Sewing lines still rely on people to peel single plies of cut cloth off a stack. Firms that automate this work need an airflow gripper for a robot arm. It takes the top ply by five corners, leaves the next ply lying, and puts its ply down without marks. It must also hold the stack down and tell the robot where the top is. Fitters reset it by hand for similar plies. It works indoors, in lint. When an emergency stop dumps the air, nothing may go on pressing.

The maker builds robot tooling. It can saw, machine, cut and fold sheet, weld and print, buys castings, mouldings and coatings, and orders pneumatics, sensors and framing from catalogues.

| Need | Target or limit |
|---|---|
| Volume | 20 a year |
| Ply | 70 g |
| Grip points from flange centre, across / along, ±10 mm | −270/80, 290/90, −270/−170, 280/−170, −110/210 |
| Way each corner points, anticlockwise from "along", seen from the cloth | 40°, −10°, 145°, −135°, 45° |
| Resetting, each point | 75 mm across, 90° of turn |
| Load at each point | 0.1 kg, with the robot accelerating at 20 m/s² |
| Cycle | one ply in 6 s |
| Hold-down | at least 12 N; finds the stack at least 30 mm before the grips touch |
| Reports | ply present at each corner |
| Envelope, any setting | 900 × 650 × 360 mm deep |
| Mass | 10 kg |
| Robot face | ISO 9409-1-50-4-M6 |
| Air | dry, 5 to 6 bar, at most 1,000 l/min while picking |
| Current | 24 V, at most 0.5 A |

---

**What the corners ask for**

The ply is light, so the robot's motion sets the loads. At each corner, 0.1 kg under gravity plus 20 m/s² pulls with at most 0.1 × 30 = 3 N. If the ply is clamped between two faces with a friction coefficient of 0.3, that takes 3 / (2 × 0.3) = 5 N. I ask for 7 N. The tool's own weight is the larger load: a head of about 0.66 kg, 307 mm out, puts 0.66 × 30 × 0.307 = 6 N m on the frame's joint. Over angle screws 80 mm apart that is 75 N, little for M6.

**A frame that follows the rows**

Four of the five points lie in two rows, and the fifth lies alone. I consider a plate with slots. Over 560 × 380 mm, 6 mm aluminium weighs 3.4 kg before cut-outs, and every new ply shape needs new slots. Slot profile of 40 × 40 mm weighs about 1.2 kg/m, so my 2.1 m comes to 2.5 kg, and a head can stand anywhere along it.

A 522 mm spine carries two 650 mm cross beams and a 150 mm stub. Each grip lies 29 mm outboard of the axis on which its head turns, so the beams sit 145 mm below and 60 mm above the flange centre, and the stub 186 mm above. A 6 mm dowel places each crossing, and two die-cast angle brackets carry its load. All profiles are sawn to length.

The robot adapter is milled from 6061, 12 mm thick under its 4 mm pilot. Two flange screws stand beside the spine and two pass through it, so all four are driven from the front.

**Lifting one corner only**

Each head has a 14 mm barrel that touches the ply near its corner. Behind it, a triangular face with 100 holes leans 45° to the cloth. Suction curls the corner round the barrel and onto the face, and a finger closes on it. To release the ply, the barrel blows through seven 0.6 mm holes.

One vacuum source off the tool would need a large hose. I want about 600 l/min at each head, an estimate still to be tested. Five heads make 50 l/s, which runs at 62 m/s even in a 32 mm bore. So each head gets its own compressed-air ejector, with three 1 mm jets. At 5.3 bar gauge these pass about 0.2 l/s × 2.36 mm² × 6.3 bar × 0.9 = 2.7 l/s, or 160 l/min. The five use 800 l/min.

The head is sintered in PA12 in one piece, because its funnel, grid, barrel and fibre duct could not leave a simple mould, and 100 a year don't pay for a complicated one. The ejector body is turned and milled from 6061, since it holds 6 bar and two O-rings.

**Closing the finger**

The pad sits 49.5 mm from the finger's shaft, so 7 N needs 0.35 N m. An 8 mm cylinder on a crank gives 25 N at 5 bar. With the crank 47° off square at the end of its swing, where it must clamp, it needs a 21 mm arm and a 31 mm stroke, as well as two more pivots. A bought vane actuator, 42 mm in diameter and 26 mm long, turns the finger directly. Its vane gives 0.5 MPa × 13.9 mm × (13.95² − 5²)/2 = 0.59 N m, and about 0.49 N m after friction. That is 9.9 N at the pad, and at most 14 N at 6 bar, if friction is low. The finger meets the cloth 5° before the vane meets its stop, so the air goes on clamping.

The finger is sintered flat in PA12, so that it bends along its layers. A 303 hexagon hub takes the torque from the shaft's flat, and a 4 mm steel jaw stiffens the end. As it swings, the rounded tip passes 3 mm above the stack. That is tight if the cloth lies in waves; should it catch, the tip must be cut rounder.

**Place and heading with two screws**

Each head stands on a round sintered base with two arc slots. Two M5 screws pass through them into a bar in the profile's slot. Slack, they free both place and heading; tight, they hold both. At 1.4 N m each screw pulls 1.4 / (0.2 × 0.005) = 1,400 N. With a friction coefficient of 0.15, the pair resists 420 N along the beam and 9.7 N m of turning. A head asks for only 0.66 × 30 = 20 N and, under 50 mm off its axis, 1 N m. Under an 11 mm washer alone, the slotted plastic would carry 38 MPa, so a 4 mm aluminium ring spreads the load to about 10 MPa. Conical washers keep the tension.

A sintered wedge on the base's neck sets the 45°. The gap below it admits a standard 3 mm key. A folded bracket in 2 mm 304 joins wedge, ejector and actuator. On the beams a stop nut in the slot ends the inward travel; elsewhere the end caps do.

**Finding and holding the stack**

A 145 mm length of the same profile, the carrier, stands out from the upper beam and bears the hold-down. Its foot, on a 9 mm ball rail, stands 44 mm ahead of the barrels. A cylinder in line behind the rail would make the slide longer, so I lay it above the rail, pointing backward, and tie its rod to the rail's tail with a yoke. Air on the rod side presses the foot out: π/4 × (8² − 4²) × 0.5 = 19 N, or 18 N after friction. The 55 mm stroke leaves 10 mm to lift the foot clear of the held ply. The rail takes the side loads, which a 4 mm rod should not. Two fibre heads see a flag on the yoke, at foot out and at barrels down. A switch on the cylinder reports foot back.

**Air and signals**

Six bulkhead unions behind the upper beam take suction and blow in 12 mm tube, finger close and open in 6 mm, and foot out and back in 4 mm. Push-in branches hang in the tube bundle, which is tied to four printed arms. A 2 mm fibre sensor sits in one hole of each grid. Seven amplifiers and the switch draw 7 × 40 + 10 = 290 mA through one distributor. Each tube and fibre needs slack for its head's full range.

**Building and servicing it**

Slot nuts, stop nuts and slot bars go in before the caps close the profiles. Beams, carrier, adapter and plates follow. Head, ejector and bracket are joined on the bench. The slide, also built on the bench, is bolted to its bed on the carrier. Then base, wedge, head, actuator and finger go on in that order. Tubes come last, with a leak test. A finger comes off with one set screw, and a head with its bracket comes off with two screws once its tubes, fibre and actuator are free.

**Check against the brief**

- Grip points and corner directions: met, within 5 mm and 2°.
- Resetting: the slots give 89.5 mm at the shortest and 110° of turn, enough for the two right-hand heads and the lower left one. That their tubes and fibres reach isn't shown, so each run's length must be worked out at both ends. The top head can come close to the hold-down and to the upper left head, so the full range of those two heads is to be tested; if they touch, the stub or the carrier must move.
- Volume: met, as no piece needs a mould or die of its own.
- Ply and load at each point: 9.9 N of clamping against the 5 N needed. Grip on real cloth is to be tested.
- One ply at a time, without marks: to be tested.
- Cycle: a finger moves in about 0.2 s and the foot in 0.2 s. The whole 6 s is to be tested with the robot.
- Hold-down: met, 18 N at 5 bar against 12 N, and about 40 mm of warning against 30 mm, as the 8 mm flag must first leave its sensor.
- Ply reports: met, one sensor at each corner.
- Envelope: met, about 790 × 565 × 325 mm with heads at their worst settings, fingers open and leads counted, within 900 × 650 × 360 mm.
- Mass: five heads at 0.66 kg make 3.3 kg. With 2.5 kg of profile and about 2 kg of connectors, slide, adapter and fittings, I expect 7 to 8 kg. Under 10 kg either way, but to be weighed.
- Robot face: met, with four M6 screws and a 6 mm dowel on a 50 mm circle, and a 31.5 mm pilot.
- Air: 800 l/min of the 1,000 by calculation with 6 bar supplied, to be tested, as is the weaker suction at 5 bar.
- Current: met, 0.29 A of 0.5 A.
- Emergency stop: met, as all six drives lose their force with the air. The price is that a held ply may fall.

Three more weak spots remain. The grids have no filter, so how soon lint clogs them is to be tested; if cleaning can't keep up, they need fewer, wider holes. A fitter who tightens the clamp screws to 2.7 N m puts 19 MPa on the plastic, so a 1.4 N m torque key that fits the 24 mm gap under the wedge must go with the tool. And the tube bundle may sag by an estimated 17 mm, which needs a look on the first tool, and a fifth arm if it nears the cloth.

design.py (build123d, millimetres) builds the pieces and their assembly, and ends with product, the parts list, where each made piece names the folder of its shop programs. Its other words: bodies: what moves as one, the first standing still; joins: how the copies of a body hold; joints: a tree, each at 0 in the pose drawn; stops: copies that meet at the end of a range; cables: drawn only; order: each copy with the way it comes from, and how far; show: about six seconds of the product at work; stands: false if it is held, hung or bolted down; mounted: what a wall, door or bench holds; part_of: the larger machine; yearly: how many are made in a year; spec: the ratings, loads, sizes and flows of such a product; drives: what moves each axis; tools: tool points with their payload. Part 1 of 3:

FILE: design.py
"""Five-head airflow gripper that takes one ply of cloth off a stack."""

import math
from functools import cache

from build123d import *


# ---------------------------------------------------------------- frame
PROFILE, PROFILE_CORNER, CORE = 40, 3, 10
HALF = PROFILE / 2
SLOT, LIP, ROOM, ROOM_DEPTH, FLOOR, SLOT_DEPTH = 10, 3, 22, 8, 11.4, 13.3
VOID, VOID_WALL, VOID_CORNER = 6.4, 1.3, 1.5
CAP, CAP_PLUG, CAP_GRIP = 4, 10, 0.09
SPINE_L, BEAM_L, STUB_L, CARRIER_L = 522, 650, 150, 145
LOWER_Z, UPPER_Z, STUB_Z = 90, 295, 421
BEAM_X, STUB_X, CARRIER_X = -313, -124, 45
NUT_W, NUT_L, NUT_T, NUT_NOSE, NUT_SINK, NUT_LEAF = 19, 13, 4.8, 9.6, 0.6, (3.7, 1.5)
ANGLE, ANGLE_W, ANGLE_T, ANGLE_RIB, ANGLE_HOLE, COVER_T = 40, 38, 4.5, 2.5, 20, 1.5
KEY_W, KEY_H, TAB_L, TAB_AT = 9.8, 2, 5, 13  # keys and tabs that sit in a slot
CONNECTOR_LEGS, CONNECTOR_SCREWS = (30, 50), (14, 42)
HOOK_X, HOOK_W, HOOK_T, HOOK_FRONT, HOOK_BACK, HOOK_LIP = 150, 40, 6, 20, 42, 16
STOP_X = 157  # stop nuts in the beams' front slots
DOWEL, DOWEL_HOLE, DOWEL_SEAT, CROSS_DOWEL, DOWEL_REACH = 6, 5.97, 6.03, 45, 18  # a dowel places each beam on the spine
ARM_L, ARM_W, ARM_ROOT, ARM_T, ARM_EYE = 85, 12, 26, 5, (6, 12)  # arms that carry the tubes
CLEAR = {3: 3.4, 4: 4.5, 5: 5.5, 6: 6.6}
# Heat-set brass inserts: hole, length, and size over the knurl, which melts into the hole's wall and is left undrawn
INSERTS, PORT_INSERT, INSERT_GRIP = {4: (5.6, 8.1, 6.3), 5: (6.4, 9.5, 7.1)}, (12, 8, 12.7), 0.08
INSERT_HOLE = {3: 4 - INSERT_GRIP, **{d: row[0] for d, row in INSERTS.items()}}
SLEEVE = (4.3, 6)  # steel sleeves carry the M4 screws' load past the plastic
G18, G18_PITCH = 9.728, 0.907  # pipe thread G1/8, ISO 228

# Robot flange ISO 9409-1-50-4-M6
ADAPTER_Z, ADAPTER_L, ADAPTER_W, ADAPTER_T, ADAPTER_CORNER = 235, 152, 28, 12, 6
FLANGE_D, FLANGE_PCD, FLANGE_PILOT, FLANGE_PILOT_H, FLANGE_BORE, DOWEL_DEPTH = 66, 50, 31.48, 4, 22, 8
ADAPTER_SCREWS, ADAPTER_DOWELS, ADAPTER_CBORE, ADAPTER_CBORE_DEPTH = (-67, -52, 52, 67), (-39, 39), 11, 7

# Air and signal ports behind the upper beam
PORT_X, PORT_DROP, PORT_PLATE, PORT_SCREWS = 180, 35, (176, 62, 2), (-75, 75)
PORT_TUBES, PORTS = (12, 6, 4, 4, 12, 6), (-70, -39, -16, 7, 38, 69)
PORT_HOLE = {4: 12, 6: 14, 12: 22}
BOX_X, BOX, BOX_SCREWS, BOX_PITCH, BOX_WAYS = -116, (100, 28, 15), (-43, 43), 11, 8
PLUG_L, PLUG_DEPTH, COUPLING_L = 20, 6, 18
BANK_X, BANK_DROP, BANK_PLATE, BANK_SCREWS, BANK_WINDOW = -232, 14, (114, 44, 3), (-49, 49), (96, 14)  # the ply sensors' five amplifiers

# Fibre amplifiers on the spine
AMP, AMP_X, AMP_Z, AMP_PITCH, AMP_SCREWS = (44, 15, 26), -44, 452, 17, (-14, 14)
AMP_PLATE, AMP_PLATE_SCREWS, AMP_PORTS, AMP_GRIP = (-66, 18, 34, 4), (-8, 8), (8, 18), 16

# ---------------------------------------------------------------- module
# name: place along the beam, height of the beam, heading
SETTINGS = {"upper left": (-253, UPPER_Z, 39), "upper right": (286, UPPER_Z, -10), "lower left": (-250, LOWER_Z, 143),
            "lower right": (261, LOWER_Z, -135), "top": (-90, STUB_Z, 43)}
BASE_D, BASE_T, BASE_FLOOR, BASE_RIM, NECK_D, NECK_H = 62, 9, 4, 2.5, 34, 36  # a standard 3 mm key, 23 high, goes on the clamp screws under the wedge
ARC_R, ARC_HALF = 23, 55
CLAMP_RING, CLAMP_WASHER = (34.8, 56.2, 4), (5.3, 11, 1.2)  # the washer is DIN 6796, drawn flat
BAR_L, BAR_BORE, PIVOT_D, PIVOT_L = 60, 6, 5.7, 6
NECK_R, NECK_PEG_H, NECK_WAIST, WEDGE_SEAT, WEDGE_CBORE = 11, 3, (26, 10, 19), NECK_H + 6, 10.6
TILT = 45
WEDGE_W, WEDGE_BACK, WEDGE_END = 62, -15, -58

# In the tilted frame: u along the barrel, v toward the point of the face, n square to the face
SHEET, BEND_R = 2, 2
PLATE_N, PLATE_V, PLATE_CORNER = 43, -12, 5
PLATE_TOP = PLATE_N + SHEET
PLATE_SCREWS = [(-18, -29), (18, -29)]
PEGS, PEG_D, PEG_PLAY = [(-18, -50), (18, -50)], 4, 0.4
WINDOW, WINDOW_AT = (20, 34), (-2, -37)  # in the bracket, over the wedge
LEG_U, LEG_TOP, LEG_CORNER = -WEDGE_W / 2 - BEND_R, 124, 13
PIVOT_V, PIVOT_N, EJECTOR_V = -33, 105, -82

EJECTOR_H, EJECTOR_D, EJECTOR_FLATS, RING_D, RING_T = 27, 44, 38, 54, 4
LUG_R, LUG_D, LUG_H, LUG_BLEND, RING_SCREW_R = 25, 11, 10, 4.5, 22.5
INLET_Z, TAIL_L = 12.5, 32
PILOT_D, PILOT_H, SEAT_D, SEAT_Z, NECK_BORE, SEAT_LEAD = 28, 5, 22, 26.5, 14, 1.5
NOZZLE_PLAY, NOZZLE_BORE, NOZZLE_MOUTH, WAIST_D, LAND_H, SHOULDER_Z, DIFFUSER_D, DIFFUSER_L = 0.05, 10, 1, 18, 6.5, 26, 14.5, 26
CORD, GLAND, GROOVE_W, GROOVES = 1.5, 1.2, 2, {SEAT_D: 3.2, NECK_BORE: 29.6}  # O-rings, squeezed 20 %: bore and height
JETS, JET_D, JET_R, JET_LEAN = 3, 1, 7.8, 30
NOZZLE_TOP = EJECTOR_H + PILOT_H
EDGE = 0.5

HEAD_N = PLATE_TOP + EJECTOR_H
COLLAR_H, THROAT_D, FUNNEL_H, FACE_H, HEAD_WALL = 15, 32, 44, 52, 2.5
POINT_Y, FACE_W, HEEL_Y, HEEL_EASE = 30, 90, -28, 3
BARREL_Y, BARREL_Z, BARREL_D, BARREL_END, BOSS_D, BOSS_END = -20, 49, 14, -50, 16, 57
BARREL_BORE, SUCTION_D, BOSS_BACK = 8, 14, 2  # boss and stud stand back from the cloth, so that the barrel alone touches it
BLOW_HOLES, BLOW_PITCH, BLOW_D, BLOW_LEAN = 7, 10, 0.6, 15
GRID_ROWS, GRID_PITCH, GRID_D, GRID_Y = 10, 3.1, 2.2, -8.5
STRIP, STRIP_AT, STRIP_SINK = (47, 4, 1.5), (20, 5.4), 0.5
EAR, EAR_T, EAR_WEB = [(-16, 51), (-12, 51), (14, 35), (14, 28), (7, 28), (-16, 43)], 5, 26
COLLAR_HOLE, COLLAR_HOLE_AT = (4, 3), (330, 5)
COLLAR_POCKETS, COLLAR_POCKET = (0, 45, 135, 305), (20.5, 8, 12)
# The ply sensor sits in one hole of the grid, beside the finger; its fibre comes in at the collar's side
EYE_X, EYE_Y, EYE_Z, EYE_SINK, EYE_D, EYE_L = -5 * GRID_PITCH, GRID_Y, 8, 0.5, 2, 12
POST_D, DUCT_D, DUCT_R = 5, 3, 7

ACTUATOR_D, ACTUATOR_L, SEAM_Z, BOLT_SQUARE, ACTUATOR_PILOT = 42, 26, 10, 24, 14
SHAFT_D, SHAFT_FLAT, SHAFT_TAIL = 6, 2.5, 10
BODY_SCREWS, BODY_SCREW_R = (30, 150, 270), 17
CHAMBER_R, CHAMBER_Z, HUB_D, VANE_T, VANE_AT = 14, (6, 20), 10, 4, 135
SWING, OVERRUN = 95, 5
ACTUATOR_PORTS, ACTUATOR_PORT_Z, BUSH = (245, 295), 14, (8, 4)

FINGER_W, FINGER_GAP, FINGER_HUB, FINGER_TOP, FINGER_UNDER, FINGER_TIP = 12, 1, 11, 34, 26, -56
HUB_HEX, HUB_BORE, HUB_PLAY = 14, 6.02, 0.3
FINGER_BACK_R, FINGER_CROOK, FINGER_CROOK_R = 26, -14, 8
JAW_X, JAW, PAD = -38.5, (30, 12, 4), (8, 12, 3)
JAW_SCREWS = [(-28, -1.5), (-43, 1.5)]
JAW_HOLES = [(x - JAW_X, -u) for x, u in JAW_SCREWS]

THROTTLE, THROTTLE_AT, THROTTLE_WAYS, THROTTLE_SCREWS = (44, 26, 11), (-41, 28), (16, -16), [(-7, 6), (7, 6)]

# Push-in fittings by tube size: body, depth of the socket, length of an elbow's leg
SOCKET = {4: (9, 8, 15), 6: (11, 9, 17), 8: (14, 10, 20), 12: (19, 13, 24)}
STUD_HEX, STUD_H, STUD_THREAD, ELBOW_H, SMALL_ELBOW_H = 14, 5, 6, 8, 9
BANJO_H, BANJO_HEAD = 21, 3
# How the elbows are turned: on the cylinder, on each module's actuator, and on its barrel and ejector
CYLINDER_TURNS, PORT_TURNS = (50, 65), {name: (0, 20 if name == "lower left" else -60) for name in SETTINGS}
ELBOW_TURNS = {"upper left": (256, 185), "upper right": (250, 204), "lower left": (258, 204), "lower right": (250, 190), "top": (298, 185)}

# ---------------------------------------------------------------- hold-down slide, from the middle of the carrier's top
# Fully out, the foot stands PROBE ahead of the barrels and finds the stack; they come down on it, and push the foot in against the cylinder's air.
# The rest of the stroke lifts the foot 10 mm off the cloth
STROKE = 55
BED_Y, BED_T, BED_SCREWS, BED_SINK = (-185, -97), 5, (-146, -115), 11.2
BRACKET_SCREWS = [(-14, -172), (14, -172), (14, -104)]
DECK = BED_T + SHEET
CHEEK_END, CHEEK_TOP, NOSE_Y, NOSE_Z, NOSE_R, NOSE_ROOT = -162, 30, -95, 36, 10, 14
SENSOR_Y, SENSOR_Z, SENSOR_SLOT = -155, 23, 50
CARRIAGE_Y, CARRIAGE, CARRIAGE_HOLES = -165, (20, 29, 8), (15, 10)  # miniature guide, size 9
RAIL_Y, RAIL, RAIL_PITCH, RAIL_END, GUIDE_H = -246, (9, 170, 6.5), 20, 5, 10
RAIL_TOP = DECK + GUIDE_H
RAIL_HOLES = [RAIL_Y + RAIL_END + k * RAIL_PITCH for k in range(9)]
YOKE_Y, YOKE_W, YOKE_TOP, STRAP_W, FLAG_L, FLAG_TOP = -72, 24, 46, 14, 8, 27
YOKE_SCREWS = (RAIL_HOLES[6], RAIL_HOLES[8])
FOOT_Y, FOOT, FOOT_Z, FOOT_SEAT = -236, (16, 13, 16), 16, 4
CLOTH_Y = -PROFILE - (HEAD_N + BARREL_Z - EJECTOR_V - BARREL_Y) * math.sin(math.radians(TILT)) - BARREL_D / 2
PROBE = round(CLOTH_Y - FOOT_Y + FOOT[1], 1)
BORE, ROD_D, ROD_OUT, PISTON_L, CYLINDER_L, CYLINDER_PORTS = 8, 4, 28, 10, 96, (-8, -87)
CYLINDER_TUBE, CYLINDER_COVER, NOSE_THREAD = 9.4, 12, 8
BORE_Z, SWITCH, SWITCH_Z = -17, (5, 5, 20), -21
ROD_FLOAT, ROD_WASHER = 0.8, (4.3, 9, 0.8)  # the rod finds its line in the yoke before its nuts are drawn up

ON_END = (Align.CENTER, Align.CENTER, Align.MIN)
HANGING = (Align.CENTER, Align.CENTER, Align.MAX)


def at(origin, z, x=None):
    """A place with its z (and x) along the given ways."""
    return Plane(origin, x_dir=x, z_dir=z).location


def polar(r, degrees):
    return r * math.cos(math.radians(degrees)), r * math.sin(math.radians(degrees))


def upright(v, n):
    """A point of the tilted frame, as outward and up from the base."""
    point = Vector(0, v, n).rotate(Axis.X, -TILT)
    return point.Y, point.Z


def turned(outline):
    """Half a section (r, z), to be revolved about z."""
    with BuildSketch(Plane.XZ) as section:
        Polygon(*outline, align=None)
    return section.sketch


def hexagon(across, z):
    with BuildSketch(Plane.XY.offset(z)) as section:
        RegularPolygon(across / 2, 6, major_radius=False)
    return section.sketch


# ================================================================ frame
def profile_section():
    lip, shoulder, floor = HALF - LIP, HALF - ROOM_DEPTH, HALF - SLOT_DEPTH
    side = [(HALF + 1, SLOT / 2), (lip, SLOT / 2), (lip, ROOM / 2), (shoulder, ROOM / 2), (floor, FLOOR / 2)]
    with BuildSketch() as section:
        RectangleRounded(PROFILE, PROFILE, PROFILE_CORNER)
        with PolarLocations(0, 4):
            Polygon(*side, *[(x, -y) for x, y in reversed(side)], align=None, mode=Mode.SUBTRACT)
        with GridLocations(*[PROFILE - 2 * VOID_WALL - VOID] * 2, 2, 2):
            RectangleRounded(VOID, VOID, VOID_CORNER, mode=Mode.SUBTRACT)
        Circle(CORE / 2, mode=Mode.SUBTRACT)
        fillet([v for v in section.vertices() if abs(max(abs(v.X), abs(v.Y)) - HALF) + abs(min(abs(v.X), abs(v.Y)) - SLOT / 2) < 0.01], 1)
    return section.sketch


def profile(length, dowel_at=None):
    """With a seat for the spine's dowel in the floor of its +x slot."""
    with BuildPart() as bar:
        extrude(profile_section(), length)
        if dowel_at:
            with Locations(at((HALF, 0, dowel_at), X)):
                Hole(DOWEL_SEAT / 2, HALF)
    return bar.part


def make_spine():
    """Two of the flange screws pass through it."""
    with BuildPart() as spine:
        add(profile(SPINE_L))
        for d, depth, heights in SPINE_HOLES:
            with Locations(*[at((0, HALF, z - CAP), Y) for z in heights]):
                Hole(d / 2, depth)
    return spine.part


def make_cross_beam():
    return profile(BEAM_L, -BEAM_X)


def make_stub():
    return profile(STUB_L, -STUB_X)


def make_carrier():
    return profile(CARRIER_L)


def make_end_cap():
    with BuildPart() as cap:
        with BuildSketch():
            RectangleRounded(PROFILE, PROFILE, PROFILE_CORNER)
        extrude(amount=CAP)
        fillet(cap.edges().group_by(Axis.Z)[-1], 1.5)
        Cylinder((CORE + CAP_GRIP) / 2, CAP_PLUG, align=HANGING)
        chamfer(cap.edges().sort_by(Axis.Z)[0], 1)
    return cap.part


def nut_section(plane):
    """The T that sits behind the lips of a slot; y = 0 is the profile's face."""
    side = [(NUT_NOSE / 2, -NUT_SINK), (NUT_NOSE / 2, -LIP), (NUT_W / 2, -LIP), (NUT_W / 2, -LIP - 2), (NUT_W / 2 - 3, -LIP - NUT_T)]
    with BuildSketch(plane) as section:
        Polygon(*[(-x, y) for x, y in side], *reversed(side), align=None)
    return section.sketch


def make_slot_nut(d):
    """Its two leaves press it against the lips, so that it stays where it is put."""
    end, under = NUT_L / 2, -LIP - NUT_T
    with BuildPart() as nut:
        extrude(nut_section(Plane.YZ), end, both=True)
        Hole(d / 2)
        with BuildSketch(Plane.XZ.offset(NUT_LEAF[0])):
            Polygon((-end, under), (0, -SLOT_DEPTH), (end, under), (end - 0.6, under), (0, 0.5 - SLOT_DEPTH), (0.6 - end, under), align=None)
        mirror(extrude(amount=NUT_LEAF[1]), Plane.XZ)
    return nut.part


def make_angle_bracket():
    """The tabs of one leg sit along a slot, those of the other across one: they set the two profiles square."""
    with BuildPart() as bracket:
        with BuildSketch():
            Polygon((0, 0), (ANGLE, 0), (ANGLE, ANGLE_T), (ANGLE_T, ANGLE), (0, ANGLE), align=None)
        extrude(amount=ANGLE_W / 2, both=True)
        with Locations((ANGLE_T, ANGLE_T)):
            Box(ANGLE, ANGLE, ANGLE_W - 2 * ANGLE_RIB, align=(Align.MIN, Align.MIN, Align.CENTER), mode=Mode.SUBTRACT)
        with Locations(*ANGLE_SEATS):
            Hole(CLEAR[6] / 2, ANGLE_T)
        with Locations(*ANGLE_SLOTS), Locations((-TAB_AT, 0), (TAB_AT, 0)):
            Box(TAB_L, KEY_W, KEY_H, align=HANGING)
        with Locations(COVER_SEAT * Pos(0, 0, -7)):
            Box(ANGLE_W - 2 * ANGLE_RIB + 2, 7, 3, mode=Mode.SUBTRACT)  # catches for the cover
    return bracket.part


def make_angle_cover():
    inner, half, corner = ANGLE_W / 2 - ANGLE_RIB, (ANGLE - ANGLE_T) / math.sqrt(2) - COVER_T, 0.5 - (ANGLE + ANGLE_T) / math.sqrt(2)
    with BuildPart() as cover:
        Box(PROFILE, 2 * half, COVER_T, align=ON_END)
        with BuildSketch(Plane.YZ.offset(HALF)):
            Polygon((-half, 0), (-half, corner + half), (0, corner), (half, corner + half), (half, 0), align=None)
        mirror(extrude(amount=-0.9), Plane.YZ)
        with BuildSketch(Plane.XZ):
            Polygon((inner - 1.1, 0), (inner - 1.1, -8), (inner - 0.1, -8), (inner + 0.4, -5.6), (inner - 0.1, -5.6), (inner - 0.1, 0), align=None)
            mirror(about=Plane.YZ)
        extrude(amount=3, both=True)
    return cover.part


def make_inner_connector():
    """One leg lies in the beam's slot (along -x), the other in the carrier's (along -y)."""
    heel = LIP + NUT_T
    with BuildPart() as connector:
        extrude(nut_section(Plane((heel, 0, 0), x_dir=(0, 0, -1), z_dir=(-1, 0, 0))), heel + CONNECTOR_LEGS[0], dir=(-1, 0, 0))
        extrude(nut_section(Plane((0, -EDGE, 0), x_dir=(0, 0, 1), z_dir=(0, -1, 0))), CONNECTOR_LEGS[1], dir=(0, -1, 0))
        with Locations((NUT_SINK, -1, 0)):
            Box(heel - NUT_SINK, LIP + 1, NUT_NOSE, align=(Align.MIN, Align.MIN, Align.CENTER))
        with Locations(*CONNECTOR_SEATS):
            Hole(3, heel)
    return connector.part


def make_hook():
    """Holds the cell's hoses behind the beam."""
    with BuildPart() as hook:
        with BuildSketch(Plane.YZ) as side:
            Polygon((-HOOK_FRONT, 0), (HOOK_BACK - HOOK_T, 0), (HOOK_BACK - HOOK_T, -HOOK_LIP), (HOOK_BACK, -HOOK_LIP), (HOOK_BACK, HOOK_T), (-HOOK_FRONT, HOOK_T), align=None)
            fillet(side.vertices().sort_by_distance((HOOK_BACK, HOOK_T, 0))[0], HOOK_T + 1)
            fillet(side.vertices().sort_by_distance((HOOK_BACK - HOOK_T, 0, 0))[0], 2)
        extrude(amount=HOOK_W / 2, both=True)
        fillet(hook.edges().filter_by(Axis.Z).group_by(Axis.Y)[0], 3)
        with Locations(*[(x, 0) for x in (-HOOK_W / 3, HOOK_W / 3)]):
            Box(8, NUT_NOSE, KEY_H, align=HANGING)  # keys in the slot
        Hole(CLEAR[5] / 2)
    return hook.part


def make_tube_arm():
    """A tie goes through its eye, and draws the tubes against the round tip."""
    with BuildPart() as arm:
        with BuildSketch() as plan:
            side = [(ARM_ROOT / 2, 10), (ARM_ROOT / 2, -10), (ARM_W / 2, -HALF), (ARM_W / 2, -ARM_L)]
            Polygon(*side, *[(-x, y) for x, y in reversed(side)], align=None)
            fillet([v for v in plan.vertices() if v.Y > -ARM_L], 3)
            with Locations((0, -ARM_L)):
                Rectangle(*ARM_EYE, align=(Align.CENTER, Align.MIN), mode=Mode.SUBTRACT)
        extrude(amount=ARM_T)
        with Locations(ARM_TIP):
            Cylinder(ARM_T / 2, ARM_W)
        with Locations(*[(s * (ARM_ROOT / 2 - 3), 0) for s in (-1, 1)]):
            Box(4, NUT_NOSE, KEY_H, align=HANGING)
        Hole(CLEAR[5] / 2)
    return arm.part


def adapter_outline():
    with BuildSketch() as outline:
        RectangleRounded(ADAPTER_L, ADAPTER_W, ADAPTER_CORNER)
        Circle(FLANGE_D / 2)
        fillet([v for v in outline.vertices() if abs(abs(v.Y) - ADAPTER_W / 2) < 0.01 and abs(v.X) < FLANGE_D / 2], 10)
    return outline.sketch


def make_robot_adapter():
    """The spine lies on z = 0, the robot's flange (ISO 9409-1-50-4-M6) on the top face. Two flange screws stand beside the spine, and two go in through it."""
    with BuildPart() as adapter:
        extrude(adapter_outline(), ADAPTER_T)
        with Locations((0, 0, ADAPTER_T)):
            Cylinder(FLANGE_PILOT / 2, FLANGE_PILOT_H, align=ON_END)
        chamfer(adapter.edges().sort_by(Axis.Z)[-1], EDGE)
        Hole(FLANGE_BORE / 2)
        with Locations(*[(x, 0, ADAPTER_T) for x in ADAPTER_SCREWS], *[Pos(*p) * FLIP for p in FLANGE_HOLES]):
            CounterBoreHole(CLEAR[6] / 2, ADAPTER_CBORE / 2, ADAPTER_CBORE_DEPTH)
        with Locations(FLANGE_DOWEL, *[(x, 0) for x in ADAPTER_DOWELS]):
            Hole(DOWEL_HOLE / 2)
    return adapter.part


def make_port_plate():
    length, height, t = PORT_PLATE
    with BuildPart() as plate:
        with BuildSketch():
            with Locations((0, height / 2 - PORT_DROP - 17)):
                RectangleRounded(length, height, 4)
            with Locations(*[(x, 0) for x in PORT_SCREWS]):
                Circle(CLEAR[5] / 2, mode=Mode.SUBTRACT)
            for x, d in zip(PORTS, PORT_TUBES):
                with Locations((x, -PORT_DROP)):
                    Circle(PORT_HOLE[d] / 2 + 0.15, mode=Mode.SUBTRACT)
        extrude(amount=t)
    return plate.part


def make_amplifier_plate():
    left, right, height, t = AMP_PLATE
    with BuildPart() as plate:
        with BuildSketch():
            with Locations(((left + right) / 2, 0)):
                RectangleRounded(right - left, height, 3)
            with Locations(*[(0, y) for y in AMP_PLATE_SCREWS]):
                Circle(CLEAR[5] / 2, mode=Mode.SUBTRACT)
            with Locations(*AMP_HOLES):
                Circle(1.5, mode=Mode.SUBTRACT)
        extrude(amount=t)
    return plate.part


def make_bank_plate():
    """Carries the five ply amplifiers behind the upper beam."""
    length, height, t = BANK_PLATE
    with BuildPart() as plate:
        with BuildSketch():
            with Locations((0, -BANK_DROP)):
                RectangleRounded(length, height, 4)
                RectangleRounded(*BANK_WINDOW, 3, mode=Mode.SUBTRACT)
            with Locations(*[(x, 0) for x in BANK_SCREWS]):
                Circle(CLEAR[5] / 2, mode=Mode.SUBTRACT)
            with Locations(*BANK_HOLES):
                Circle(1.5, mode=Mode.SUBTRACT)
        extrude(amount=t)
    return plate.part


# ================================================================ module
def make_swivel_base():
    """Two screws in the arc slots clamp it to the profile, at any place and any heading within 55 degrees of the profile's line."""
    with BuildPart() as base:
        Cylinder(BASE_D / 2, BASE_T, align=ON_END)
        chamfer(base.edges().sort_by(Axis.Z)[-1], 1)
        with Locations((0, 0, BASE_FLOOR)):
            Cylinder(BASE_D / 2 - BASE_RIM, BASE_T, align=ON_END, mode=Mode.SUBTRACT)
        neck, waist, ease = NECK_D / 2, NECK_WAIST[0] / 2, (NECK_D - NECK_WAIST[0]) / 2
        revolve(turned([(0, 0), (neck, 0), (neck, NECK_WAIST[1] - ease), (waist, NECK_WAIST[1]), (waist, NECK_WAIST[2]), (neck, NECK_WAIST[2] + ease), (neck, NECK_H), (0, NECK_H)]), Axis.Z)
        with Locations(*[(x, y, NECK_H) for x, y in NECK_PEGS]):
            Cylinder(PEG_D / 2, NECK_PEG_H, align=ON_END)
        chamfer(base.edges().group_by(Axis.Z)[-1], EDGE)
        with BuildSketch():
            for middle in (0, 180):
                with BuildLine(mode=Mode.PRIVATE) as arc:
                    CenterArc((0, 0), ARC_R, middle - ARC_HALF, 2 * ARC_HALF)
                SlotArc(arc.wire(), CLEAR[5])
        extrude(amount=BASE_FLOOR, mode=Mode.SUBTRACT)
        Cylinder(PIVOT_D / 2, PIVOT_L, align=HANGING)
        chamfer(base.edges().sort_by(Axis.Z)[0], EDGE)
        with Locations(*[(x, y, NECK_H) for x, y in NECK_SCREWS]):
            Hole(INSERT_HOLE[5] / 2, INSERTS[5][1] + 1.5)
    return base.part


def make_clamp_ring():
    """Spreads each clamp screw's 1400 N over 140 mm2 of the base, on both lips of the profile's slot."""
    bore, outside, t = CLAMP_RING
    with BuildPart() as ring:
        Cylinder(outside / 2, t, align=ON_END)
        Hole(bore / 2)
        with Locations((-ARC_R, 0), (ARC_R, 0)):
            Hole(CLAMP_WASHER[0] / 2)
    return ring.part


def make_slot_bar():
    """Slides in the profile's slot; the base turns in its middle hole."""
    with BuildPart() as bar:
        extrude(nut_section(Plane.YZ), BAR_L / 2, both=True)
        with Locations((-ARC_R, 0), (ARC_R, 0)):
            Hole(2.5)
        Hole(BAR_BORE / 2)
    return bar.part


def make_wedge():
    """Leans the head by 45 degrees to the cloth; three screws draw it onto the whole face of the neck."""
    toe, crest = upright(PLATE_V, PLATE_N), upright(WEDGE_END, PLATE_N)
    heel = (WEDGE_BACK, crest[1] - (crest[0] - WEDGE_BACK))
    with BuildPart() as wedge:
        with BuildSketch(Plane.YZ):
            Polygon((WEDGE_BACK, NECK_H), (toe[0], NECK_H), toe, crest, heel, align=None)
        extrude(amount=WEDGE_W / 2, both=True)
        with Locations(*[(x, y, NECK_H) for x, y in NECK_PEGS]):
            Cylinder((PEG_D + PEG_PLAY) / 2, NECK_PEG_H + PEG_PLAY, align=ON_END, mode=Mode.SUBTRACT)
        with Locations(*[(x, y, WEDGE_SEAT) for x, y in NECK_SCREWS]):
            Hole(CLEAR[5] / 2)
            Cylinder(WEDGE_CBORE / 2, crest[1], align=ON_END, mode=Mode.SUBTRACT)
        with Locations(*[TILTED * Pos(u, v, PLATE_N) for u, v in PLATE_SCREWS]):
            Hole(INSERT_HOLE[4] / 2, 10)
        with Locations(*[TILTED * Pos(u, v, PLATE_N) for u, v in PEGS]):
            Cone(PEG_D / 2, PEG_D / 2 - 0.2, SHEET, align=ON_END)
        with Locations(*[TILTED * THROTTLE_SEAT * Pos(*p) for p in THROTTLE_SCREWS]):
            Hole(INSERT_HOLE[3] / 2, 7)
    return wedge.part


def plate_outline():
    """The bracket's flat face, in u and v."""
    with BuildSketch() as outline:
        with Locations((0, EJECTOR_V)):
            Circle(WEDGE_W / 2)
            Rectangle(WEDGE_W, PLATE_V - EJECTOR_V, align=(Align.CENTER, Align.MIN))
        fillet(outline.vertices().sort_by_distance((WEDGE_W / 2, PLATE_V, 0))[0], PLATE_CORNER)
        with Locations((0, EJECTOR_V)):
            Circle(WAIST_D / 2 + 0.2, mode=Mode.SUBTRACT)
            with Locations(*LUGS):
                Circle(CLEAR[4] / 2, mode=Mode.SUBTRACT)
        with Locations(*PLATE_SCREWS):
            Circle(CLEAR[4] / 2, mode=Mode.SUBTRACT)
        with Locations(*PEGS):
            Circle((PEG_D + PEG_PLAY) / 2, mode=Mode.SUBTRACT)
        with Locations(WINDOW_AT):
            RectangleRounded(*WINDOW, 4, mode=Mode.SUBTRACT)
    return outline.sketch


def leg_outline():
    """The bracket's leg above its bend, in v and n."""
    with BuildSketch() as outline:
        with Locations((PIVOT_V, PLATE_TOP + BEND_R)):
            Rectangle(ACTUATOR_D, LEG_TOP - PLATE_TOP - BEND_R, align=(Align.CENTER, Align.MIN))
        fillet(outline.vertices().group_by(Axis.Y)[-1], LEG_CORNER)
        with Locations((PIVOT_V, PIVOT_N)):
            Circle(ACTUATOR_PILOT / 2 + 0.15, mode=Mode.SUBTRACT)
            with Locations(*BOLTS):
                Circle(CLEAR[3] / 2, mode=Mode.SUBTRACT)
    return outline.sketch


def bend_section(plane, centre, quadrant):
    """A square bend of the sheet about centre; quadrant is the pair of signs in which it lies."""
    with BuildSketch(plane) as section:
        with Locations(centre):
            Circle(BEND_R + SHEET)
            Circle(BEND_R, mode=Mode.SUBTRACT)
            Rectangle(BEND_R + SHEET, BEND_R + SHEET, align=[Align.MIN if s > 0 else Align.MAX for s in quadrant], mode=Mode.INTERSECT)
    return section.sketch


def make_module_bracket():
    with BuildPart() as bracket:
        extrude(Plane.XY.offset(PLATE_N) * plate_outline(), SHEET, dir=(0, 0, 1))
        extrude(bend_section(Plane.XZ.offset(-PLATE_V), (-WEDGE_W / 2, PLATE_TOP + BEND_R), (-1, -1)), ACTUATOR_D, dir=(0, -1, 0))
        extrude(Plane.YZ.offset(LEG_U) * leg_outline(), SHEET, dir=(-1, 0, 0))
    return bracket.part


def lug_outline():
    with BuildSketch() as outline:
        Rectangle(EJECTOR_FLATS, EJECTOR_FLATS)
        for angle in (45, -45):
            SlotCenterToCenter(2 * LUG_R, LUG_D, rotation=angle)
        fillet([v for v in outline.vertices() if abs(max(abs(v.X), abs(v.Y)) - EJECTOR_FLATS / 2) < 0.01], LUG_BLEND)
    return outline.sketch


def make_ejector_body():
    """Air enters at the side, into the ring chamber round the nozzle's waist."""
    ring, neck, seat, bore, pilot = RING_D / 2, EJECTOR_D / 2, SEAT_D / 2, NECK_BORE / 2, PILOT_D / 2
    under = EJECTOR_H - RING_T
    with BuildPart() as body:
        extrude(lug_outline(), under)
        revolve(turned([(neck, LUG_H), (RING_D, LUG_H), (RING_D, under), (neck, under)]), Axis.Z, mode=Mode.SUBTRACT)
        revolve(turned([(0, under), (ring, under), (ring, EJECTOR_H - EDGE), (ring - EDGE, EJECTOR_H), (pilot, EJECTOR_H),
                        (pilot, NOZZLE_TOP - EDGE), (pilot - EDGE, NOZZLE_TOP), (0, NOZZLE_TOP)]), Axis.Z)
        revolve(turned([(0, 0), (seat + EDGE, 0), (seat, SEAT_LEAD), (seat, SEAT_Z), (bore + EDGE, SEAT_Z), (bore, SEAT_Z + SEAT_LEAD),
                        (bore, NOZZLE_TOP), (0, NOZZLE_TOP)]), Axis.Z, mode=Mode.SUBTRACT)
        with Locations(INLET):
            Hole(G18 / 2, EJECTOR_FLATS / 2 - seat + 2)  # G1/8
        with Locations(*[(x, y, LUG_H) for x, y in LUGS]):
            Hole(2, LUG_H)
        with Locations(*[(x, y, EJECTOR_H) for x, y in RING_SCREWS]):
            Hole(CLEAR[3] / 2, RING_T)
    return body.part


def shoulder(r):
    """Height of the nozzle's cone, which stands square to the jets."""
    return SHOULDER_Z - (r - (NECK_BORE - NOZZLE_PLAY) / 2) * math.tan(math.radians(JET_LEAN))


def make_ejector_nozzle():
    """Three jets meet in its bore and drag the head's air along; the diffuser in its tail wins back pressure, and exhausts behind the bracket."""
    land, neck, waist, bore = (SEAT_D - NOZZLE_PLAY) / 2, (NECK_BORE - NOZZLE_PLAY) / 2, WAIST_D / 2, NOZZLE_BORE / 2
    with BuildPart() as nozzle:
        revolve(turned([(bore, DIFFUSER_L - TAIL_L), (DIFFUSER_D / 2, -TAIL_L), (waist - EDGE, -TAIL_L), (waist, EDGE - TAIL_L), (waist, 0), (land, 0),
                        (land, LAND_H - EDGE), (land - EDGE, LAND_H), (waist, LAND_H), (waist, shoulder(waist)), (neck, SHOULDER_Z), (neck, NOZZLE_TOP - EDGE),
                        (neck - EDGE, NOZZLE_TOP), (bore + NOZZLE_MOUTH, NOZZLE_TOP), (bore, NOZZLE_TOP - NOZZLE_MOUTH)]), Axis.Z)
        for d, z in GROOVES.items():
            floor, low, high = d / 2 - GLAND, z - GROOVE_W / 2, z + GROOVE_W / 2
            revolve(turned([(floor, low), (d / 2, low), (d / 2, high), (floor, high)]), Axis.Z, mode=Mode.SUBTRACT)
        with Locations(*JET_SEATS):
            Hole(JET_D / 2, JET_DEPTH)
    return nozzle.part


def face_outline(z, inset):
    """The head's triangle with its heel behind the barrel."""
    point, side, heel = POINT_Y - inset * math.sqrt(2), FACE_W / 2 - inset, HEEL_Y + inset
    with BuildSketch(Plane.XY.offset(z)) as outline:
        Polygon((side, heel), (side, point - side), (0, point), (-side, point - side), (-side, heel), align=None)
        fillet(outline.vertices(), 2)
    return outline.sketch


def funnel(inset):
    """From the round throat to the triangle, each arc running to one of its edges."""
    mouth = face_outline(FUNNEL_H, inset).wire()
    corners = [e @ 0 for e in mouth.order_edges()]
    on_throat = lambda p: Vector(p.X, p.Y).normalized() * (THROAT_D / 2 - inset) + Vector(0, 0, COLLAR_H)
    arcs = [Edge.make_three_point_arc(on_throat(a), on_throat(Vector(a.X, a.Y).normalized() + Vector(b.X, b.Y).normalized()), on_throat(b))
            for a, b in zip(corners, corners[1:] + corners[:1])]
    return Solid.make_loft([Wire(arcs), mouth], ruled=True)


def make_head():
    """Suction funnel with its grid, and the barrel round which the ply's corner curls."""
    with BuildPart() as head:
        Cylinder(RING_D / 2, COLLAR_H, align=ON_END)
        fillet(head.edges().sort_by(Axis.Z)[-1], 1)
        add(funnel(0))
        extrude(face_outline(FUNNEL_H, 0), FACE_H - FUNNEL_H, dir=(0, 0, 1))
        add(funnel(HEAD_WALL), mode=Mode.SUBTRACT)
        extrude(face_outline(FUNNEL_H, HEAD_WALL), FACE_H - FUNNEL_H - HEAD_WALL, dir=(0, 0, 1), mode=Mode.SUBTRACT)
        seat, floor = PILOT_D / 2 + 0.25, PILOT_H + 0.4
        revolve(turned([(0, 0), (seat + EDGE, 0), (seat, EDGE), (seat, floor), (SUCTION_D / 2, floor), (SUCTION_D / 2, EYE_Z + 2),
                        (THROAT_D / 2 - HEAD_WALL - 1, COLLAR_H), (THROAT_D / 2 - HEAD_WALL - 1, COLLAR_H + 0.2), (0, COLLAR_H + 0.2)]), Axis.Z, mode=Mode.SUBTRACT)
        with BuildSketch(Plane.YZ.offset(FACE_W / 2 - 1)):
            Polygon(*EAR, align=None)
            with Locations((EAR[3][0] - 4, EAR[3][1] + 4)):
                Circle(1.6, mode=Mode.SUBTRACT)  # for a tie
        extrude(amount=EAR_T)
        with BuildSketch(Plane(origin=(0, *EAR[1]), x_dir=(1, 0, 0), z_dir=(0, EAR[1][1] - EAR[2][1], EAR[2][0] - EAR[1][0]))):
            Polygon((FACE_W / 2, 0), (FACE_W / 2, EAR_WEB), (FACE_W / 2 - EAR_WEB / 2, EAR_WEB / 2.5), align=None)
        extrude(amount=-3)
        with BuildSketch(Plane.YZ):
            Polygon((HEEL_Y, FACE_H), (HEEL_Y, FACE_H - HEEL_EASE), (HEEL_Y + HEEL_EASE, FACE_H), align=None)
        extrude(amount=FACE_W / 2, both=True, mode=Mode.SUBTRACT)
        barrel, boss = FACE_W / 2 + 1 - BARREL_END, BOSS_END - FACE_W / 2 + 0.5
        with Locations(BARREL_ROOT):
            Cylinder(BARREL_D / 2, barrel, align=HANGING)
        with Locations(BARREL_MOUTH):
            Cylinder(BOSS_D / 2, boss, align=HANGING)
            Hole(PORT_INSERT[0] / 2, PORT_INSERT[1])
            Hole(BARREL_BORE / 2, boss + 2)
        with Locations(BARREL_ROOT * Pos(0, 0, -2)):
            Cylinder(BARREL_BORE / 2, barrel - 5, align=HANGING, mode=Mode.SUBTRACT)
        with Locations((EYE_X, EYE_Y, COLLAR_H - 1)):
            Cylinder(POST_D / 2, FACE_H - COLLAR_H, align=ON_END)
        with Locations(BLOW_SEAT):
            with GridLocations(BLOW_PITCH, 0, BLOW_HOLES, 1):
                Cylinder(BLOW_D / 2, BARREL_D, align=ON_END, mode=Mode.SUBTRACT)
        with BuildSketch(Plane.XY.offset(FACE_H)):
            for row in range(GRID_ROWS):
                with Locations((0, GRID_Y + row * GRID_PITCH)), GridLocations(GRID_PITCH, 0, 2 * (GRID_ROWS - row) - 1, 1):
                    Circle(GRID_D / 2)
        extrude(amount=-HEAD_WALL, mode=Mode.SUBTRACT)
        with Locations(*STRIP_SEATS):
            Box(STRIP[0] + 0.3, STRIP[1] + 0.3, STRIP[2], align=ON_END, mode=Mode.SUBTRACT)
        with Locations(*RING_SCREWS):
            Hole(1.6, COLLAR_H)
            Hole(INSERT_HOLE[3] / 2, 6)
        with BuildLine(mode=Mode.PRIVATE) as duct:
            FilletPolyline(DUCT[-1].position, DUCT_CORNER, (DUCT_MOUTH * Pos(0, 0, 1)).position, radius=DUCT_R)
        with BuildSketch(Plane(DUCT[-1])):
            Circle(DUCT_D / 2)
        sweep(path=duct.wire(), mode=Mode.SUBTRACT)
        with Locations(EYE):
            Hole(GRID_D / 2, EYE_L + 1)
        with Locations(Rot(0, 0, COLLAR_HOLE_AT[0]) * at((RING_D / 2, 0, COLLAR_HOLE_AT[1]), X)):
            Hole(COLLAR_HOLE[0] / 2, COLLAR_HOLE[1])
        with Locations(*[Pos(*polar(COLLAR_POCKET[0], a)) for a in COLLAR_POCKETS]):
            Cylinder(COLLAR_POCKET[1] / 2, COLLAR_POCKET[2], align=ON_END, mode=Mode.SUBTRACT)
    return head.part


def make_grip_strip():
    with BuildPart() as strip:
        with BuildSketch():
            RectangleRounded(*STRIP[:2], 0.5)
        extrude(amount=STRIP[2])
    return strip.part


def make_finger_hub():
    """Its set screw takes the torque from the shaft's flat, and its hexagon hands it to the finger."""
    with BuildPart() as hub:
        extrude(hexagon(HUB_HEX, 0), FINGER_W / 2, both=True)
        Hole(HUB_BORE / 2)
        with Locations(HUB_SEAT):
            Hole(2, HUB_HEX / 2)
    return hub.part


def make_finger():
    """About its shaft: x toward the point of the face, y square to it."""
    nose = FINGER_UNDER - JAW[2]
    jaw_end = JAW_X - JAW[0] / 2 - 0.3
    with BuildPart() as finger:
        with BuildSketch() as side:
            Polygon((FINGER_HUB, 0), (FINGER_HUB, FINGER_TOP), (FINGER_TIP, FINGER_TOP), (FINGER_TIP, nose), (jaw_end, nose), (jaw_end, FINGER_UNDER),
                    (FINGER_CROOK, FINGER_UNDER), (FINGER_CROOK, 8), (-FINGER_HUB, 0), align=None)
            for corner, radius in (((FINGER_HUB, FINGER_TOP), FINGER_BACK_R), ((FINGER_TIP, FINGER_TOP), 4), ((FINGER_CROOK, FINGER_UNDER), FINGER_CROOK_R)):
                fillet(side.vertices().sort_by_distance((*corner, 0))[0], radius)
            Circle(FINGER_HUB)
        extrude(amount=FINGER_W / 2, both=True)
        extrude(HUB_TURN * hexagon(HUB_HEX + HUB_PLAY, 0), FINGER_W / 2, both=True, mode=Mode.SUBTRACT)
        with Locations(at((FINGER_HUB, 0, 0), X)):
            Hole(CLEAR[4] / 2, FINGER_HUB)
        with Locations(*JAW_SEATS):
            Hole(SLEEVE[1] / 2 + 0.1, FINGER_TOP - FINGER_UNDER)
    return finger.part


def make_jaw():
    with BuildPart() as jaw:
        with BuildSketch():
            RectangleRounded(*JAW[:2], 1)
            with Locations(*JAW_HOLES):
                Circle(2, mode=Mode.SUBTRACT)
        extrude(amount=JAW[2])
    return jaw.part


def make_jaw_pad():
    with BuildPart() as pad:
        with BuildSketch():
            RectangleRounded(*PAD[:2], 1)
        extrude(amount=PAD[2])
    return pad.part


# ---------------------------------------------------------------- vane actuator, size 20: z along its shaft, from the mounting face
def chamber_section():
    """The room that the vane sweeps; the rest of the bore is the fixed shoe."""
    first, last = VANE_AT - SWING, VANE_AT + OVERRUN
    with BuildSketch(Plane.XY.offset(CHAMBER_Z[0])) as section:
        Polygon((0, 0), *[polar(2 * CHAMBER_R, a) for a in (first, (first + last) / 2, last)], align=None)
        for angle in (first, last):
            with Locations(Rot(0, 0, angle)):
                Rectangle(2 * CHAMBER_R, VANE_T, align=(Align.MIN, Align.CENTER))
        Circle(HUB_D / 2 + 0.05)
        Circle(CHAMBER_R, mode=Mode.INTERSECT)
    return section.sketch


def actuator_case(low, high):
    r, pilot, bore, bush = ACTUATOR_D / 2, ACTUATOR_PILOT / 2, SHAFT_D / 2 + 0.1, BUSH[0] / 2
    with BuildPart() as case:
        revolve(turned([(bore, -SHEET), (pilot - EDGE, -SHEET), (pilot, EDGE - SHEET), (pilot, 0), (r - EDGE, 0), (r, EDGE), (r, SEAM_Z - 0.2), (r - 0.2, SEAM_Z), (r, SEAM_Z + 0.2),
                        (r, ACTUATOR_L - EDGE), (r - EDGE, ACTUATOR_L), (pilot, ACTUATOR_L), (pilot, ACTUATOR_L + EDGE), (bore, ACTUATOR_L + EDGE)]), Axis.Z)
        extrude(chamber_section(), CHAMBER_Z[1] - CHAMBER_Z[0], dir=(0, 0, 1), mode=Mode.SUBTRACT)
        with Locations(*[(0, 0, z) for z in BUSH_SEATS]):
            Cylinder(bush, BUSH[1], align=ON_END, mode=Mode.SUBTRACT)
        with Locations(*[(0, 0, z) for z in SEAL_SEATS]):
            Cylinder(bush, 1.4, mode=Mode.SUBTRACT)
        with Locations(*BOLTS):
            Hole(1.5, SEAM_Z - 2)
        for port, angle, end in zip(PORT_SEATS, ACTUATOR_PORTS, (VANE_AT, 360 + VANE_AT - SWING)):
            with Locations(port):
                Cylinder(4, 1, align=ON_END, mode=Mode.SUBTRACT)
                Hole(2.5, 5)
                Hole(1, r - 9)
            with BuildSketch(Plane.XY.offset(ACTUATOR_PORT_Z)):
                with BuildLine(mode=Mode.PRIVATE) as passage:
                    CenterArc((0, 0), 10, min(angle, end), abs(end - angle))
                SlotArc(passage.wire(), 2)
            extrude(amount=1, both=True, mode=Mode.SUBTRACT)
        with Locations(*[(*polar(BODY_SCREW_R, a), ACTUATOR_L) for a in BODY_SCREWS]):
            Cylinder(3.1, 1.5, align=HANGING, mode=Mode.SUBTRACT)  # the heads of the screws that hold the halves together
            Cylinder(2.75, 3)
            Hole(KEY[3] / 2, 1.5)
        with Locations(at((*polar(r, 100), 4), (*polar(1, 100), 0))):
            Hole(1.5, 1.5)
        with Locations((0, 0, low)):
            Box(ACTUATOR_D + 2, ACTUATOR_D + 2, high - low, align=ON_END, mode=Mode.INTERSECT)
    return case.part


def make_actuator_back():
    return actuator_case(-SHEET, SEAM_Z)


def make_actuator_front():
    return actuator_case(SEAM_Z, ACTUATOR_L + EDGE)


def make_vane_shaft():
    tip, low, high = ACTUATOR_L + FINGER_GAP + FINGER_W, CHAMBER_Z[0] + 0.05, CHAMBER_Z[1] - 0.05
    r = SHAFT_D / 2
    with BuildPart() as shaft:
        revolve(turned([(0, -SHAFT_TAIL), (r - EDGE, -SHAFT_TAIL), (r, EDGE - SHAFT_TAIL), (r, low), (HUB_D / 2, low), (HUB_D / 2, high), (r, high), (r, tip - EDGE), (r - EDGE, tip), (0, tip)]), Axis.Z)
        with BuildSketch(Plane.XY.offset(low)):
            with Locations(Rot(0, 0, VANE_AT)):
                Rectangle(CHAMBER_R, VANE_T, align=(Align.MIN, Align.CENTER))
            Circle(CHAMBER_R - 0.05, mode=Mode.INTERSECT)
        extrude(amount=high - low)
        with Locations((SHAFT_FLAT, 0, tip - FINGER_W), (SHAFT_FLAT, 0, -SHAFT_TAIL - FINGER_W + 7)):
            Box(SHAFT_D, SHAFT_D, FINGER_W, align=(Align.MIN, Align.CENTER, Align.MIN), mode=Mode.SUBTRACT)
    return shaft.part


def make_throttle():
    """Two one-way throttles side by side, 6 mm tube in and 4 mm out; z = 0 lies on the wedge."""
    length, height, t = THROTTLE
    with BuildPart() as throttle:
        Box(length, height - 6, t, align=ON_END)
        fillet(throttle.edges().filter_by(Axis.Y), 4)
        with Locations(*[(x, -3, t) for x in THROTTLE_WAYS]):
            Cylinder(3, 2, align=ON_END)  # needles
        with Locations(*[(x, -3, t + 2) for x in THROTTLE_WAYS]):
            Box(0.8, 6, 2, mode=Mode.SUBTRACT)
        for d, sockets in ((6, THROTTLE_INLETS), (4, THROTTLE_OUTLETS)):
            with Locations(*sockets):
                Cylinder(d / 2 + 2, 4, align=HANGING)
                Hole(d / 2 + 0.05, SOCKET[d][1])
                Hole(1, height / 2)
        with Locations(*THROTTLE_SCREWS):
            Hole(CLEAR[3] / 2)
    return throttle.part


def make_ply_sensor():
    """A coaxial fibre head, set to 5 mm: it sees the ply on the face, and without one the stack is 20 mm off, and slants away."""
    with BuildPart() as sensor:
        Cylinder(EYE_D / 2, EYE_L, align=HANGING)
        chamfer(sensor.edges().sort_by(Axis.Z)[0], 0.2)
    return sensor.part


# ================================================================ hold-down slide
def make_slide_bed():
    with BuildPart() as bed:
        with BuildSketch():
            with Locations((0, sum(BED_Y) / 2)):
                RectangleRounded(PROFILE, BED_Y[1] - BED_Y[0], 1)
        extrude(amount=BED_T)
        with Locations(*[(0, y, BED_T) for y in BED_SCREWS]):
            CounterSinkHole(CLEAR[5] / 2, BED_SINK / 2, counter_sink_angle=90)
        with Locations(*BRACKET_SCREWS):
            Hole(2)
        with Locations(*CARRIAGE_SCREWS):
            Hole(CLEAR[6] / 2)  # room for the carriage's screw heads
    return bed.part


def deck_outline():
    """The slide bracket's floor, in x and y."""
    left = -HALF + SHEET + BEND_R
    with BuildSketch() as outline:
        Polygon((-HALF, BED_Y[0]), (HALF, BED_Y[0]), (HALF, BED_Y[1]), (left, BED_Y[1]), (left, CHEEK_END), (left + 1, CHEEK_END), (left + 1, CHEEK_END - 2.5), (-HALF, CHEEK_END - 2.5), align=None)
        fillet([v for v in outline.vertices() if abs(v.X) == HALF], 2)
        with Locations(*BRACKET_SCREWS):
            Circle(CLEAR[4] / 2, mode=Mode.SUBTRACT)
        with Locations(*CARRIAGE_SCREWS):
            Circle(CLEAR[3] / 2, mode=Mode.SUBTRACT)
    return outline.sketch


def cheek_outline():
    """Its upright side with the sensors' slot, in y and z."""
    with BuildSketch() as outline:
        with Locations((CHEEK_END, DECK + BEND_R)):
            Rectangle(NOSE_Y - BEND_R - CHEEK_END, CHEEK_TOP - DECK - BEND_R, align=Align.MIN)
        fillet(outline.vertices().sort_by_distance((CHEEK_END, CHEEK_TOP, 0))[0], 3)
        with Locations((SENSOR_Y + SENSOR_SLOT / 2 - 1, SENSOR_Z)):
            SlotCenterToCenter(SENSOR_SLOT, CLEAR[4], mode=Mode.SUBTRACT)
    return outline.sketch


def nose_outline():
    """The lug that holds the cylinder, in x and z."""
    root = -HALF + SHEET + BEND_R
    with BuildSketch() as outline:
        side, under = -STRAP_W / 2 - 3, RAIL_TOP + SHEET + 1
        Polygon((root, NOSE_ROOT), (side, NOSE_ROOT), (side, under), (side + 3, under + 3), (0, NOSE_Z - NOSE_R), (0, NOSE_Z),
                (-NOSE_R * 0.8, NOSE_Z + NOSE_R * 0.6), (root, CHEEK_TOP), align=None)
        with Locations((0, NOSE_Z)):
            Circle(NOSE_R)
            Circle(4.15, mode=Mode.SUBTRACT)
    return outline.sketch


def make_slide_bracket():
    root = -HALF + SHEET + BEND_R
    with BuildPart() as bracket:
        extrude(Plane.XY.offset(BED_T) * deck_outline(), SHEET, dir=(0, 0, 1))
        extrude(bend_section(Plane.XZ.offset(-CHEEK_END), (root, DECK + BEND_R), (-1, -1)), BED_Y[1] - CHEEK_END, dir=(0, 1, 0))
        extrude(Plane.YZ.offset(-HALF) * cheek_outline(), SHEET, dir=(1, 0, 0))
        extrude(bend_section(Plane.XY.offset(NOSE_ROOT), (root, NOSE_Y - BEND_R), (-1, 1)), CHEEK_TOP - NOSE_ROOT, dir=(0, 0, 1))
        extrude(Plane.XZ.offset(-NOSE_Y) * nose_outline(), SHEET, dir=(0, 1, 0))
    return bracket.part


def strap_outline():
    """The yoke's strap on the rail, in x and y, with the relief beside its flag."""
    side, front, back, root = STRAP_W / 2, SENSOR_Y - FLAG_L / 2, SENSOR_Y + FLAG_L / 2, SHEET + BEND_R - STRAP_W / 2
    with BuildSketch() as outline:
        Polygon((root, front), (side, front), (side, YOKE_Y - BEND_R), (-side, YOKE_Y - BEND_R), (-side, back + 2.5), (root + 1, back + 2.5), (root + 1, back), (root, back), align=None)
        with Locations(*[(0, y) for y in YOKE_SCREWS]):
            Circle(CLEAR[4] / 2, mode=Mode.SUBTRACT)
    return outline.sketch


def yoke_outline():
    """Its upright for the piston rod, in x and z."""
    foot = RAIL_TOP + SHEET + BEND_R
    side = [(STRAP_W / 2, foot), (STRAP_W / 2, foot + 2), (YOKE_W / 2, foot + 5), (YOKE_W / 2, YOKE_TOP)]
    with BuildSketch() as outline:
        Polygon(*side, *[(-x, z) for x, z in reversed(side)], align=None)
        fillet(outline.vertices().group_by(Axis.Y)[-1], 2)
        with Locations((0, NOSE_Z)):
            Circle(ROD_D / 2 + ROD_FLOAT, mode=Mode.SUBTRACT)
    return outline.sketch

def flag_outline():
    """The tab that the sensors see, in y and z."""
    foot = RAIL_TOP + SHEET + BEND_R
    with BuildSketch() as outline:
        with Locations((SENSOR_Y, foot)):
            Rectangle(FLAG_L, FLAG_TOP - foot, align=(Align.CENTER, Align.MIN))
        fillet(outline.vertices().group_by(Axis.Y)[-1], 1)
    return outline.sketch


def make_yoke():
    foot = RAIL_TOP + SHEET + BEND_R
    with BuildPart() as yoke:
        extrude(Plane.XY.offset(RAIL_TOP) * strap_outline(), SHEET, dir=(0, 0, 1))
        extrude(bend_section(Plane.YZ, (YOKE_Y - BEND_R, foot), (1, -1)), STRAP_W / 2, both=True)
        extrude(bend_section(Plane.XZ.offset(-SENSOR_Y), (SHEET + BEND_R - STRAP_W / 2, foot), (-1, -1)), FLAG_L / 2, both=True)
        extrude(Plane.XZ.offset(-YOKE_Y) * yoke_outline(), SHEET, dir=(0, 1, 0))
        extrude(Plane.YZ.offset(-STRAP_W / 2) * flag_outline(), SHEET, dir=(1, 0, 0))
    return yoke.part


def make_foot():
    """Holds the stack down."""
    width, length, height = FOOT
    with BuildPart() as foot:
        with BuildSketch(Plane.XZ.offset(-FOOT_Y)):
            with Locations((0, FOOT_Z)):
                RectangleRounded(width, height, 3)
        extrude(amount=length)
        chamfer(foot.edges().group_by(Axis.Y)[0], 2)
        with Locations((0, RAIL_Y, RAIL_TOP)):
            Box(RAIL[0] + 0.3, length, RAIL[2] + 0.3, align=(Align.CENTER, Align.MIN, Align.MAX), mode=Mode.SUBTRACT)
        with Locations((0, RAIL_HOLES[0], FOOT_Z + height / 2)):
            CounterBoreHole(SLEEVE[1] / 2 + 0.1, 4, FOOT_Z + height / 2 - RAIL_TOP - FOOT_SEAT, height / 2)
    return foot.part


def make_rail():
    width, length, height = RAIL
    with BuildPart() as rail:
        with BuildSketch(Plane.XZ.offset(-RAIL_Y)):
            with Locations((0, RAIL_TOP - height / 2)):
                RectangleRounded(width, height, 0.5)
            with Locations(*[(x, RAIL_TOP - height + 2) for x in (-width / 2, width / 2)]):
                Circle(0.8, mode=Mode.SUBTRACT)
        extrude(amount=-length)
        with Locations(*[(0, y) for y in RAIL_HOLES]):
            Hole(2)
    return rail.part


def make_carriage():
    width, length, height = CARRIAGE
    with BuildPart() as carriage:
        with Locations((0, CARRIAGE_Y, DECK)):
            Box(width, length - 10, height, align=ON_END)
        with Locations((0, CARRIAGE_Y, DECK + 0.3)):
            Box(width - 0.6, length, height - 0.6, align=ON_END)  # ball returns and wipers
        with Locations((0, CARRIAGE_Y, RAIL_TOP - RAIL[2] - 0.05)):
            Box(RAIL[0] + 0.1, length, height, align=ON_END, mode=Mode.SUBTRACT)
        with Locations(*[at((x, CARRIAGE_Y, RAIL_TOP - RAIL[2] + 2), (0, 1, 0)) for x in (-RAIL[0] / 2, RAIL[0] / 2)]):
            Cylinder(0.76, length - 10)  # rows of balls
        with Locations(*[(x, y, DECK) for x, y in CARRIAGE_SCREWS]):
            Hole(1.5, 4)
    return carriage.part


def make_cylinder():
    """Round cylinder, 8 mm bore; z along its rod, from the mounting face."""
    tube, cover, nose, tail = CYLINDER_TUBE / 2, CYLINDER_COVER / 2, NOSE_THREAD / 2, -CYLINDER_L
    with BuildPart() as cylinder:
        revolve(turned([(0, tail), (cover - EDGE, tail), (cover, tail + EDGE), (cover, tail + 18), (cover - 1, tail + 19), (cover - 1, tail + 27), (tube, tail + 27),
                        (tube, -20), (cover - 1, -20), (cover - 1, -15), (cover, -14), (cover, 0), (nose, 0), (nose, 8 - EDGE), (nose - EDGE, 8), (0, 8)]), Axis.Z)
        with Locations(*CYLINDER_SEATS):
            Cylinder(4, 5, align=HANGING)
            Hole(2.5, 4.5)
            Hole(0.75, 6.2)
        with Locations((0, 0, BORE_Z)):
            Cylinder(BORE / 2, STROKE + PISTON_L, align=HANGING, mode=Mode.SUBTRACT)
            Cylinder(ROD_D / 2 + 0.03, CYLINDER_L, align=ON_END, mode=Mode.SUBTRACT)
        with Locations((3.2, 0, CYLINDER_PORTS[0])):
            Cylinder(0.6, CYLINDER_PORTS[0] - CYLINDER_PORTS[1], align=HANGING, mode=Mode.SUBTRACT)  # air ways
    return cylinder.part


def make_piston_rod():
    back = BORE_Z - STROKE - PISTON_L
    r, seal = BORE / 2 - 0.03, back + 3
    with BuildPart() as rod:
        revolve(turned([(0, back), (r, back), (r, seal), (r - 1, seal), (r - 1, seal + 1.4), (r, seal + 1.4), (r, back + PISTON_L), (ROD_D / 2, back + PISTON_L),
                        (ROD_D / 2, ROD_OUT - 0.4), (ROD_D / 2 - 0.4, ROD_OUT), (0, ROD_OUT)]), Axis.Z)
    return rod.part


def make_cylinder_switch():
    """Its band clips round the tube, where the piston's magnet stands with the foot back"""
    width, height, length = SWITCH
    with BuildPart() as switch:
        with Locations((0, 0, SWITCH_Z)):
            Cylinder(CYLINDER_TUBE / 2 + 0.6, 4, align=HANGING)
        with Locations((CYLINDER_TUBE / 2 + 0.1, 0, SWITCH_Z)):
            Box(height, width, length, align=(Align.MIN, Align.CENTER, Align.MAX))
        Hole(CYLINDER_TUBE / 2 - 0.02)
        with Locations((-CYLINDER_TUBE / 2, 0, SWITCH_Z)):
            Box(CYLINDER_TUBE / 2, 8, length, mode=Mode.SUBTRACT)
    return switch.part


def make_fibre_head():
    with BuildPart() as head:
        extrude(hexagon(7, 0), 2.5)
        Cylinder(1.6, 12, align=ON_END)
        Cylinder(2, 11, align=HANGING)
    return head.part


# ================================================================ bought electrics and fittings
def make_amplifier():
    length, width, height = AMP
    with BuildPart() as amplifier:
        Box(length, width, height, align=ON_END)
        fillet(amplifier.edges().filter_by(Axis.X), 1.5)
        with Locations((0, 0, height)):
            Box(14, width - 6, 1, mode=Mode.SUBTRACT)  # display
        with Locations(*AMP_SOCKETS):
            Cylinder(4, 8, align=HANGING)
            Hole(0.7, 6)
        with Locations(AMP_LEAD):
            Hole(1.3, 4)
        with Locations(*[(x, 0, height) for x in AMP_SCREWS]):
            CounterBoreHole(CLEAR[3] / 2, 3.1, height - AMP_GRIP)
    return amplifier.part


def make_sensor_box():
    """Eight M8 sockets underneath, and the tool's M12 connector on its back."""
    length, width, height = BOX
    with BuildPart() as box:
        with BuildSketch():
            RectangleRounded(length, width, 3)
        extrude(amount=height)
        with Locations((0, 0, height)):
            Cylinder(6, 12, align=ON_END)
        with Locations((0, 0, height + 12)):
            Hole(4.2, 9)
        with Locations(*BOX_SOCKETS):
            Hole(4, PLUG_DEPTH)
        with Locations(*[(x, 0, height) for x in BOX_SCREWS]):
            CounterBoreHole(CLEAR[5] / 2, 5, height - 8)
    return box.part


def make_plug():
    with BuildPart() as plug:
        revolve(turned([(1.25, -5), (3.6, -5), (4, -4.6), (4, 0), (4.8, 0), (4.8, 8), (4, 8), (4, 14), (2.5, PLUG_L), (1.25, PLUG_L)]), Axis.Z)
    return plug.part


def make_coupling():
    with BuildPart() as coupling:
        Cylinder(2.5, COUPLING_L)
        chamfer(coupling.edges().filter_by(GeomType.CIRCLE), 1)
    return coupling.part


def make_stud():
    """The brass stud of a G1/8 swivel elbow."""
    with BuildPart() as stud:
        extrude(hexagon(STUD_HEX, 0), STUD_H)
        revolve(turned([(0, 0), (7, 0), (8.2, 0.7), (8.2, STUD_H - 0.7), (7, STUD_H), (0, STUD_H)]), Axis.Z, mode=Mode.INTERSECT)
        Cylinder(G18 / 2, STUD_THREAD, align=HANGING)
        chamfer(stud.edges().sort_by(Axis.Z)[0], EDGE)
        Cylinder(4, STUD_H + 3, align=ON_END)
        Hole(2.5)
    return stud.part
